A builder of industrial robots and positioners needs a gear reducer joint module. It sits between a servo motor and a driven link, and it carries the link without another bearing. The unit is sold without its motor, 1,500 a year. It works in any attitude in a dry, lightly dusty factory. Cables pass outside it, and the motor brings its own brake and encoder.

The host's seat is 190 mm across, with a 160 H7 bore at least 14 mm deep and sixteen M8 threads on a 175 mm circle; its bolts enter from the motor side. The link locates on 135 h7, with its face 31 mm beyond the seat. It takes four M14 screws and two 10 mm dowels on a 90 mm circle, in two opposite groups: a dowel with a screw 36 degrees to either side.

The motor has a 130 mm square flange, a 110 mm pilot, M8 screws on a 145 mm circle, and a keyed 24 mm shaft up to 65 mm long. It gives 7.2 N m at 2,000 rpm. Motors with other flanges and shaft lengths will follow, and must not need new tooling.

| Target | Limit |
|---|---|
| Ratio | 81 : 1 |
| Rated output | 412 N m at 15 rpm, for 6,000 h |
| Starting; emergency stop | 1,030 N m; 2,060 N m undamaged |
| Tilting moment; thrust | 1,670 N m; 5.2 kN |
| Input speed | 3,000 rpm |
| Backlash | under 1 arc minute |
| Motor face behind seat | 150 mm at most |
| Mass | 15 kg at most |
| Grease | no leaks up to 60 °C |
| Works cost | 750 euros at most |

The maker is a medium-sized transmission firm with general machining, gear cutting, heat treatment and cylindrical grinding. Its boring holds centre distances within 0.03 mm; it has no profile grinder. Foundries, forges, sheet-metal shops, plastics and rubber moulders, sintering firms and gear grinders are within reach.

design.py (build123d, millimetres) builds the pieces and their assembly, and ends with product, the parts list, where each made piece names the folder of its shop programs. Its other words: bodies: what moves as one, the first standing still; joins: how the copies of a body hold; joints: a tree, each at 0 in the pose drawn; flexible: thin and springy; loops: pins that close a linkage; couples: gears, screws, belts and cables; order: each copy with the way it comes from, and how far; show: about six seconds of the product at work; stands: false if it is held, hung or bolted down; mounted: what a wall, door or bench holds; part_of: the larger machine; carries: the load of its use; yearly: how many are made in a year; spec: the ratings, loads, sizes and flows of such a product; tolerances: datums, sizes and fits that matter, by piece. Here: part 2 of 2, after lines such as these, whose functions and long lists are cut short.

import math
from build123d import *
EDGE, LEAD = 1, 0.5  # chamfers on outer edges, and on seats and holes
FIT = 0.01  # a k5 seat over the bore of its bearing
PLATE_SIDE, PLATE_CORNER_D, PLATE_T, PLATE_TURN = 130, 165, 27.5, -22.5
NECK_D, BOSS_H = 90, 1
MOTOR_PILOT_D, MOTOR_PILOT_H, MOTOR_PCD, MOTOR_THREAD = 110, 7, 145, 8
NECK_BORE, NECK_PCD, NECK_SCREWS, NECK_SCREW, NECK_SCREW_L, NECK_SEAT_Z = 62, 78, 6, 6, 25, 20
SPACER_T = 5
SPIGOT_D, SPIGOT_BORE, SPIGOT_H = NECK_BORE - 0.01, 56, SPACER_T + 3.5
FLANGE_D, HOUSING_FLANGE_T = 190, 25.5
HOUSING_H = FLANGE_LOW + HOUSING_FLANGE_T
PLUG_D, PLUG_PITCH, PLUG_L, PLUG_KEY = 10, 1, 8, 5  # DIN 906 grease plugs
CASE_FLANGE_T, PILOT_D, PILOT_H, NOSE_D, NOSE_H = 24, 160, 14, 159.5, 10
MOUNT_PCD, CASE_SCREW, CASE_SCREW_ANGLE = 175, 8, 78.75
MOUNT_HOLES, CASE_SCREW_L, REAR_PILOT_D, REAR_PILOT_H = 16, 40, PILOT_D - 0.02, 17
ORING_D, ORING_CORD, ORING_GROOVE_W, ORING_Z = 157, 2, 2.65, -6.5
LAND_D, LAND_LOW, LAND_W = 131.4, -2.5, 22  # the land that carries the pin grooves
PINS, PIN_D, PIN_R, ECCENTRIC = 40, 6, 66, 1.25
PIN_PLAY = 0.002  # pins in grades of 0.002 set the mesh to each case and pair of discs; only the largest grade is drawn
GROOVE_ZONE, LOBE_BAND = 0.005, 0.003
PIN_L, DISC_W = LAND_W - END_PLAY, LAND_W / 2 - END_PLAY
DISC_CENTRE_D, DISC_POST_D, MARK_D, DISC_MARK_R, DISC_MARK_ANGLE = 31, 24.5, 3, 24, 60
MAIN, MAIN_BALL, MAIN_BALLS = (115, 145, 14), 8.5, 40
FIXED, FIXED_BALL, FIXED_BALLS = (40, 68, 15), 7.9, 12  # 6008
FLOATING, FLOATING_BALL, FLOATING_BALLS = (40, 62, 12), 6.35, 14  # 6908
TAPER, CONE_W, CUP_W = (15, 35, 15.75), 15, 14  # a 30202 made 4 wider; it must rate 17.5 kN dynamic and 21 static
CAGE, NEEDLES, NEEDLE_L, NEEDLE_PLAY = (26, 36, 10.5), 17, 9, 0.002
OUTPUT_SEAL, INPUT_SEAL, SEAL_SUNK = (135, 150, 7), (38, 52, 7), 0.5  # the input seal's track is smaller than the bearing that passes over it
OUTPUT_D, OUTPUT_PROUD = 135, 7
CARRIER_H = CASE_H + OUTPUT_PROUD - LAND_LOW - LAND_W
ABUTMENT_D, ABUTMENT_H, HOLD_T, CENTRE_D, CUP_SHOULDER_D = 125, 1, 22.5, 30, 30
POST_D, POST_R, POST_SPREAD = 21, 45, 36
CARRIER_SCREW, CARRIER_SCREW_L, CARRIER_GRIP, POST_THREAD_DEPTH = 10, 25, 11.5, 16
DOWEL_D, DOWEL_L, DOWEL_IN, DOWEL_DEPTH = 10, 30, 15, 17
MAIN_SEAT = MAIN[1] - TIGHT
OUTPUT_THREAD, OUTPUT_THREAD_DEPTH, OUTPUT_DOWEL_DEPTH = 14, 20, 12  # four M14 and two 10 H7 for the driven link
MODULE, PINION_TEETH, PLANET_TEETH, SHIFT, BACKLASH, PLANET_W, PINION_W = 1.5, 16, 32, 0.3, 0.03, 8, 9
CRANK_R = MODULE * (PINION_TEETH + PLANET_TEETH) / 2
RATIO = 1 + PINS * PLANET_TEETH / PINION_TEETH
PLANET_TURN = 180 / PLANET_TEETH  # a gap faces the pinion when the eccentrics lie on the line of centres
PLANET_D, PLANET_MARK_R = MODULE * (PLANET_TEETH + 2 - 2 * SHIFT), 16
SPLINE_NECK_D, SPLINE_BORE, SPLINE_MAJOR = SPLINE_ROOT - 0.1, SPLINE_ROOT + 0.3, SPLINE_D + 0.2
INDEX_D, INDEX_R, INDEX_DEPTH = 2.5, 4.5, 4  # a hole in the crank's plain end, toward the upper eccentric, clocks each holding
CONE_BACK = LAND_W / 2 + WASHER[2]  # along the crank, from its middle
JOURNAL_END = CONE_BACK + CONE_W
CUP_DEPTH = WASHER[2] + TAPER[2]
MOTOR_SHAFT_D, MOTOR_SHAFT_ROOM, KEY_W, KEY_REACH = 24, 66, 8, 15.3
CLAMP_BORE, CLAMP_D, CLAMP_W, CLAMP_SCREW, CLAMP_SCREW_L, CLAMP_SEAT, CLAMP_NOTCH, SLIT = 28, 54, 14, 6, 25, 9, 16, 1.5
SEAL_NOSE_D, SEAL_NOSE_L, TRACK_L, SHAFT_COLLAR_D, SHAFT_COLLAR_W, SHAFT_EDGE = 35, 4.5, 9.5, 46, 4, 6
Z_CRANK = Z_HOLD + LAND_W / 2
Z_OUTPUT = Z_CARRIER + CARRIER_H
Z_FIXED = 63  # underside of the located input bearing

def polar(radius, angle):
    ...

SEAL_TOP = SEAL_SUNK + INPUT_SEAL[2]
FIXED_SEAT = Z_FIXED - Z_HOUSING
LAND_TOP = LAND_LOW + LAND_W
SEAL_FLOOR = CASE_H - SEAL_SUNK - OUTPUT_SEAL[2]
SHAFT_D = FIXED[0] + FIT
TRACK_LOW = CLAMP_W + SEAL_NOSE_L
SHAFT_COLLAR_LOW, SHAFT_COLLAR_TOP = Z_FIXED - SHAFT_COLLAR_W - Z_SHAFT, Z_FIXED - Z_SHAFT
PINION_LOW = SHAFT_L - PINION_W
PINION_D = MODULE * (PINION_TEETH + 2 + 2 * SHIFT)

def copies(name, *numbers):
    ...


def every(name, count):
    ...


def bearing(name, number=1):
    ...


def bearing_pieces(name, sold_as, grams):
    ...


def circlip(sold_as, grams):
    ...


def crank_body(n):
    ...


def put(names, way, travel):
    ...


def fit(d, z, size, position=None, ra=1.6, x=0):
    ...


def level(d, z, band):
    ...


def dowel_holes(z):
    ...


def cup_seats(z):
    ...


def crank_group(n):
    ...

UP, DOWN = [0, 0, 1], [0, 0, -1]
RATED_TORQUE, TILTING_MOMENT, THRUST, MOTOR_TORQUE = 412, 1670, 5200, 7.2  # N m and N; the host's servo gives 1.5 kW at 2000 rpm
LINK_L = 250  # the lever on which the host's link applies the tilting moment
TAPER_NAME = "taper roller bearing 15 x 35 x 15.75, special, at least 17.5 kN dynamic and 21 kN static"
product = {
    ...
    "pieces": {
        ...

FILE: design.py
        **bearing_pieces("Main bearing", "angular contact ball bearing 115 x 145 x 14, 40 degrees", (190, 160, 115)),
        **bearing_pieces("Located bearing", "deep groove ball bearing 6008, 40 x 68 x 15", (95, 65, 30)),
        **bearing_pieces("Floating bearing", "deep groove ball bearing 6908, 40 x 62 x 12", (55, 40, 17)),
        "Taper bearing cup": {"bought": TAPER_NAME, "material": "bearing steel 100Cr6", "finish": "ground steel", "grams": 22},
        "Taper bearing cone": {"bought": TAPER_NAME, "material": "bearing steel 100Cr6", "finish": "ground steel", "grams": 48},
        "Needle cage": {"bought": "needle roller bearing cage K 26 x 36 x 10.5, 17 rollers 5 x 9", "material": "bearing steel 100Cr6", "finish": "bright steel", "grams": 28},
        "Output seal": {"bought": "rotary shaft seal 135 x 150 x 7, type A, nbr", "material": "rubber NBR", "finish": "black rubber", "grams": 45},
        "Input seal": {"bought": "rotary shaft seal 38 x 52 x 7, pressure type with short lip, 1 bar at 3000 rpm, nbr", "material": "rubber NBR", "finish": "black rubber", "grams": 15},
        "O-ring": {"bought": f"ORING {ORING_D}x{ORING_CORD}", "material": "rubber NBR"},
        "Clamp ring pin": {"bought": "slotted spring pin ISO 8752 3 x 12, heavy duty, 6.32 kN", "material": "spring steel", "finish": "oiled spring steel", "grams": 0.4, "flexible": True},
        "Planet circlip": circlip("shaft circlip DIN 471 15 x 1, groove 14.3 x 1.1", 0.67),
        "Shaft circlip": circlip("shaft circlip DIN 471 40 x 1.75, groove 37.5 x 1.85", 6),
        "Crank bore circlip": circlip("bore circlip DIN 472 35 x 1.5, groove 37 x 1.6", 3.3),
        "Housing circlip": circlip("bore circlip DIN 472 68 x 2.5, groove 71 x 2.65", 18),
        "Carrier dowel": {"bought": "hardened dowel pin 10 m6 x 30, steel, ISO 8734", "material": "hardened steel, 60 HRC", "finish": "ground steel", "grams": 18.5},
        "Grease plug": {"bought": "taper screw plug DIN906 M10x1, steel, hexagon socket 5", "material": "mild steel S235", "finish": "zinc steel", "grams": 3.9,
                        "threads": [{"male": True, "d": PLUG_D, "pitch": PLUG_PITCH, "taper": "1:16", "from": [0, 0, 0], "to": [0, 0, -PLUG_L]}]},
        # All cap screws are of grade 12.9. The housing screws only keep the unit together, and take 20 N m: 190 MPa under their heads.
        "Housing screw": {"bought": f"ISO4762 M{CASE_SCREW}x{CASE_SCREW_L}", "finish": "steel"},
        "Plate screw, thread lock": {"bought": f"ISO4762 M{NECK_SCREW}x{NECK_SCREW_L}"},
        "Carrier screw, thread lock": {"bought": f"ISO4762 M{CARRIER_SCREW}x{CARRIER_SCREW_L}"},
        "Clamp screw, thread lock": {"bought": f"ISO4762 M{CLAMP_SCREW}x{CLAMP_SCREW_L}"},
    },
    # Ring pins roll in their grooves, and balls, rollers and needles orbit at speeds of their own; here each goes with one of its races
    "bodies": {
        "case": ["Ring case-1"],
        "input": ["Input shaft-1", "Clamp ring-1", "Clamp screw, thread lock-1", "Clamp ring pin-1", *every("Shaft circlip", 2), *bearing("Located bearing")[1:], *bearing("Floating bearing")[1:]],
        "output": ["Output carrier-1", "Hold flange-1", "Preload spacer-1", "Cap plate-1", "Cap seal-1", "Grease plug-2", *every("Carrier screw, thread lock", 4), *every("Carrier dowel", 2),
                   *bearing("Main bearing", 1)[1:], *bearing("Main bearing", 2)[1:], *every("Taper bearing cup", 4), *every("Crank shim", 2), *every("Crank bore circlip", 2)],
        "crank 1": crank_body(1),
        "crank 2": crank_body(2),
        "upper disc": ["Cycloid disc-1"],
        "lower disc": ["Cycloid disc-2"],
    },
    "joins": [
        ["Main bearing inner ring-1", "Output carrier-1", "press"], ["Main bearing inner ring-2", "Hold flange-1", "press"],
        *[[ring, "Ring case-1", "press"] for ring in every("Main bearing outer ring", 2)],
        *[[f"Taper bearing cone-{k}", f"Crankshaft-{(k + 1) // 2}", "press"] for k in range(1, 5)],
        *[[f"Planet gear-{n}", f"Crankshaft-{n}", "press"] for n in (1, 2)],
        *[[dowel, half, "press"] for dowel in every("Carrier dowel", 2) for half in ("Output carrier-1", "Hold flange-1")],
        ["Located bearing inner ring-1", "Input shaft-1", "press"], ["Floating bearing inner ring-1", "Input shaft-1", "press"],
        ["Output seal-1", "Ring case-1", "press"], ["Input seal-1", "Input housing-1", "press"],
        ["Cap seal-1", "Cap plate-1", "overmould"], ["Cap seal-1", "Output carrier-1", "press"],
        ["Clamp ring-1", "Input shaft-1", "clamp"], ["Clamp ring pin-1", "Clamp ring-1", "press"],
    ],
    "joints": [
        {"name": "input", "type": "hinge", "on": "case", "moves": "input", "at": [0, 0, Z_FIXED], "axis": UP},
        {"name": "output", "type": "hinge", "on": "case", "moves": "output", "at": [0, 0, Z_CRANK], "axis": UP},
        {"name": "crank 1", "type": "hinge", "on": "output", "moves": "crank 1", "at": [CRANK_R, 0, Z_CRANK], "axis": UP},
        {"name": "crank 2", "type": "hinge", "on": "output", "moves": "crank 2", "at": [-CRANK_R, 0, Z_CRANK], "axis": UP},
        {"name": "upper disc", "type": "hinge", "on": "crank 1", "moves": "upper disc", "at": [CRANK_R + ECCENTRIC, 0, Z_CRANK + LAND_W / 4], "axis": UP},
        {"name": "lower disc", "type": "hinge", "on": "crank 1", "moves": "lower disc", "at": [CRANK_R - ECCENTRIC, 0, Z_CRANK - LAND_W / 4], "axis": UP},
    ],
    "loops": [
        {"between": ["upper disc", "crank 2"], "at": [-CRANK_R + ECCENTRIC, 0, Z_CRANK + LAND_W / 4], "axis": UP},
        {"between": ["lower disc", "crank 2"], "at": [-CRANK_R - ECCENTRIC, 0, Z_CRANK - LAND_W / 4], "axis": UP},
    ],
    # The pins hold the discs to one lobe an orbit, so the cranks turn -40 times on the carrier for each of its turns.
    # The planets ride on the carrier and roll round the pinion: 1 + 40 x 32 / 16 = 81 turns of the input for one of the output.
    "couples": [
        *[{"follows": f"crank {n}", "drive": "input", "ratio": -PINS / RATIO, "between": [f"Planet gear-{n}", "Input shaft-1"]} for n in (1, 2)],
        {"follows": "output", "drive": "input", "ratio": 1 / RATIO, "between": ["Planet gear-1", "Input shaft-1"]},
    ],
    "order": [
        {"put": ["Output carrier-1"]},
        put(every("Carrier dowel", 2), DOWN, 20),
        put(bearing("Main bearing", 1), DOWN, 55),
        put(copies("Taper bearing cup", 1, 3), DOWN, 55),
        put("Ring case-1", DOWN, 70),
        put(every("Ring pin", PINS), DOWN, 45),
        put("Cycloid disc-1", DOWN, 45),
        crank_group(1), put("@crank 1", DOWN, 70),
        crank_group(2), put("@crank 2", DOWN, 70),
        put("Cycloid disc-2", DOWN, 35),
        put(bearing("Main bearing", 2), DOWN, 25),
        put("Preload spacer-1", DOWN, 15),
        put("Hold flange-1", DOWN, 25),
        put(every("Carrier screw, thread lock", 4), DOWN, 45),
        put(copies("Taper bearing cup", 2, 4), DOWN, 30),
        put(every("Crank shim", 2), DOWN, 20),
        put(every("Crank bore circlip", 2), DOWN, 20),
        put(every("Planet gear", 2), UP, 30),
        put(every("Planet circlip", 2), UP, 15),
        put("Output seal-1", UP, 25),  # the main bearing under it gets a metered 10 cm3 of grease first; the rest of its room is the air cushion
        put("O-ring-1", DOWN, 25),
        {"group": "input housing", "steps": [
            {"put": ["Input housing-1"]},
            {"group": "shaft", "steps": [{"put": ["Input shaft-1"]}, put(bearing("Floating bearing"), DOWN, 55), put("Shaft circlip-1", DOWN, 45),
                                         put(bearing("Located bearing"), UP, 105), put("Shaft circlip-2", UP, 90)]},
            put("@shaft", UP, 105),
            put("Housing circlip-1", UP, 90),
            put("Input seal-1", DOWN, 40)]},
        put("@input housing", DOWN, 80),
        put(every("Housing screw", 2), DOWN, 50),
        {"group": "cap", "steps": [{"put": ["Cap plate-1"]}, put("Cap seal-1", DOWN, 10)]},  # the seal is moulded onto the plate, not put on
        put("@cap", UP, 15),
        # Output up and turning slowly, grade 00 grease is pumped in below until it has passed both stages and shows at the outlet.
        # That makes 320 to 325 cm3 in a room of 379; the air stays under the cap and under the output seal.
        put("Grease plug-1", DOWN, 15),
        put("Grease plug-2", UP, 15),  # the driven link has a hole over this plug
        {"group": "clamp", "steps": [{"put": ["Clamp ring-1"]}, put("Clamp screw, thread lock-1", [*polar(1, PLATE_TURN - 90), 0], 40)]},
        put("@clamp", DOWN, 35),  # left slack; it is tightened through the side hole once the motor is on
        put("Clamp ring pin-1", [*polar(1, PLATE_TURN - 90), 0], 20),
        put("Neck spacer-1", DOWN, 30),
        put("Motor plate-1", DOWN, 25),
        put(every("Plate screw, thread lock", NECK_SCREWS), DOWN, 50),
    ],
    "show": [{"move": {"input": 180 * RATIO}, "seconds": 4}, {"move": {"input": 90 * RATIO}, "seconds": 2}],
    "stands": False,
    "mounted": ["Ring case-1"],
    "tolerances": {
        "Ring case": {"general": "ISO 2768-mK", "datums": [[0, MAIN[1] / 2 - 2 * EDGE, LAND_LOW], [0, MAIN_SEAT / 2, LAND_LOW - MAIN[2] / 2]], "features": [
            fit(PILOT_D, CASE_FLANGE_T + PILOT_H / 2, "h7", 0.04), fit(REAR_PILOT_D, ORING_Z / 2, "js6", 0.01), fit(OUTPUT_SEAL[1], SEAL_FLOOR + OUTPUT_SEAL[2] / 2, "H8", 0.05),
            *[fit(MAIN_SEAT, z, "JS6", 0.005, 0.4) for z in (LAND_LOW - MAIN[2] / 2, LAND_TOP + MAIN[2] / 2)], level(MAIN[1] - 4 * EDGE, LAND_TOP, 0.03),
            *[{"at": [*polar(PIN_R, 360 * k / PINS), LAND_LOW + LAND_W / 2], "d": PIN_D, "size": "H5", "position": GROOVE_ZONE, "ra": 0.4} for k in range(PINS)]]},  # as they come from the grinder
        "Ring pin": {"general": "ISO 2768-fH", "datums": [[0, 0, 0]], "features": [fit(PIN_D - PIN_PLAY, PIN_L / 2, [-0.002, 0.002], ra=0.2)]},  # as ground, before they are sorted
        "Output carrier": {"general": "ISO 2768-mK", "datums": [[0, OUTPUT_D / 2 - 2 * EDGE, CARRIER_H], [0, MAIN[0] / 2, MAIN[2] / 2]], "features": [
            fit(OUTPUT_D, CARRIER_H - OUTPUT_PROUD, "h7", 0.01, 0.4), fit(MAIN[0] + FIT, MAIN[2] / 2, "js5", ra=0.4), *cup_seats(CUP_DEPTH / 2), *dowel_holes(-LAND_W + DOWEL_IN / 2),
            level(MAIN[0] - 4 * EDGE, 0, 0.03), level(2 * POST_R + POST_D - 4 * EDGE, -LAND_W, 0.03)]},
        "Hold flange": {"general": "ISO 2768-mK", "datums": [[0, CENTRE_D / 2 + EDGE, 0], [0, MAIN[0] / 2, -MAIN[2] / 2]], "features": [
            fit(MAIN[0] + FIT, -MAIN[2] / 2, "js5", ra=0.4), *cup_seats(-CUP_DEPTH / 2), *dowel_holes(-DOWEL_IN / 2)]},
        "together": [["Output carrier", "Hold flange"]],
        "Cycloid disc": {"general": "ISO 2768-fH", "datums": [[0, DISC_CENTRE_D / 2 + EDGE, 0], [CRANK_R, CAGE[1] / 2, DISC_W / 2], [-CRANK_R, CAGE[1] / 2, DISC_W / 2]], "features": [
            *[fit(CAGE[1], DISC_W / 2, "H5", 0.008, 0.2, way * CRANK_R) for way in (-1, 1)]]},  # profile and pitch of all lobes hold LOBE_BAND from these bores, at Ra 0.4
        "Crankshaft": {"general": "ISO 2768-fH", "datums": [[0, CAGE[0] / 2 - 2 * EDGE, LAND_W / 2], [0, TAPER[0] / 2, CONE_BACK + CONE_W / 2], [INDEX_R, INDEX_D / 2, INDEX_DEPTH / 2 - JOURNAL_END]], "features": [
            *[fit(TAPER[0] + FIT, way * (CONE_BACK + CONE_W / 2), "js5", 0.008, 0.4) for way in (-1, 1)],
            *[fit(CAGE[0], way * (LAND_W - CAGE[2]) / 2, "h5", 0.008, 0.2, way * ECCENTRIC) for way in (-1, 1)]]},
        "Planet gear": {"general": "ISO 2768-fH", "datums": [[0, PLANET_MARK_R, PLANET_W], [*polar(SPLINE_BORE / 2, PLANET_TURN), PLANET_W / 2]], "features": [
            fit(PLANET_D, PLANET_W / 2, "h9", 0.04)]},  # the honed flanks hold TIMING from the spline, at Ra 0.4
        "Input housing": {"general": "ISO 2768-mK", "datums": [[0, FLANGE_D / 2 - 2 * EDGE, HOUSING_H], [0, PILOT_D / 2, HOUSING_H + ORING_Z / 2]], "features": [
            fit(PILOT_D, HOUSING_H + ORING_Z / 2, "H7"), fit(FIXED[1], FIXED_SEAT + FIXED[2] / 2, "H7", 0.01), fit(FLOATING[1], FIXED_SEAT - FLOATING[2], "H7", 0.01),
            fit(INPUT_SEAL[1], SEAL_TOP / 2, "H8", 0.03), fit(SPIGOT_D, -SPACER_T - EDGE, "js6", 0.02)]},
        "Neck spacer": {"general": "ISO 2768-mK", "datums": [[0, NECK_D / 2 - EDGE, SPACER_T]], "features": [level(NECK_D - 2 * EDGE, 0, 0.02)]},
        "Motor plate": {"general": "ISO 2768-mK", "datums": [[0, PLATE_SIDE / 2 - EDGE, 0], [0, MOTOR_PILOT_D / 2, MOTOR_PILOT_H / 2]], "features": [
            fit(MOTOR_PILOT_D, MOTOR_PILOT_H / 2, "H7"), fit(NECK_BORE, PLATE_T - EDGE, "H6", 0.015)]},
        "Input shaft": {"general": "ISO 2768-mK", "datums": [[0, SHAFT_COLLAR_D / 2 - EDGE, SHAFT_COLLAR_TOP], [0, SHAFT_D / 2, SHAFT_COLLAR_TOP + FIXED[2] / 2]], "features": [
            *[fit(SHAFT_D, z, "js5", 0.008, 0.4) for z in (SHAFT_COLLAR_LOW - FLOATING[2] / 2, SHAFT_COLLAR_TOP + FIXED[2] / 2)], fit(MOTOR_SHAFT_D, 2 * CLAMP_W, "H7", 0.01),
            fit(INPUT_SEAL[0], TRACK_LOW + TRACK_L / 2, "h8", 0.02, 0.4), fit(PINION_D, PINION_LOW + PINION_W / 2, "h9", 0.02)]},
    },
    "carries": [{"on": ["Output carrier-1"], "newtons": THRUST}],
    "spec": {
        "size": [FLANGE_D, FLANGE_D, Z_OUTPUT],
        "grams": 14500,
        "rpm": 3000,
        "mates": [["Motor plate-1", f"PCD {MOTOR_PCD}"], ["Motor plate-1", f"M{MOTOR_THREAD}"], ["Ring case-1", f"PCD {MOUNT_PCD}"],
                  ["Output carrier-1", f"PCD {2 * POST_R}"], ["Output carrier-1", f"M{OUTPUT_THREAD}"]],
        "loads": [{"joint": "output", "newton_metres": RATED_TORQUE},
                  {"on": "Output carrier-1", "newtons": 1000 * TILTING_MOMENT / LINK_L, "way": [1, 0, 0], "at": [0, 0, Z_CRANK + LINK_L]}],
        "work": [{"drive": "input", "by": "motor", "out": "output", "newtons": 1000 * RATED_TORQUE, "rated": 1000 * MOTOR_TORQUE}],
    },
}
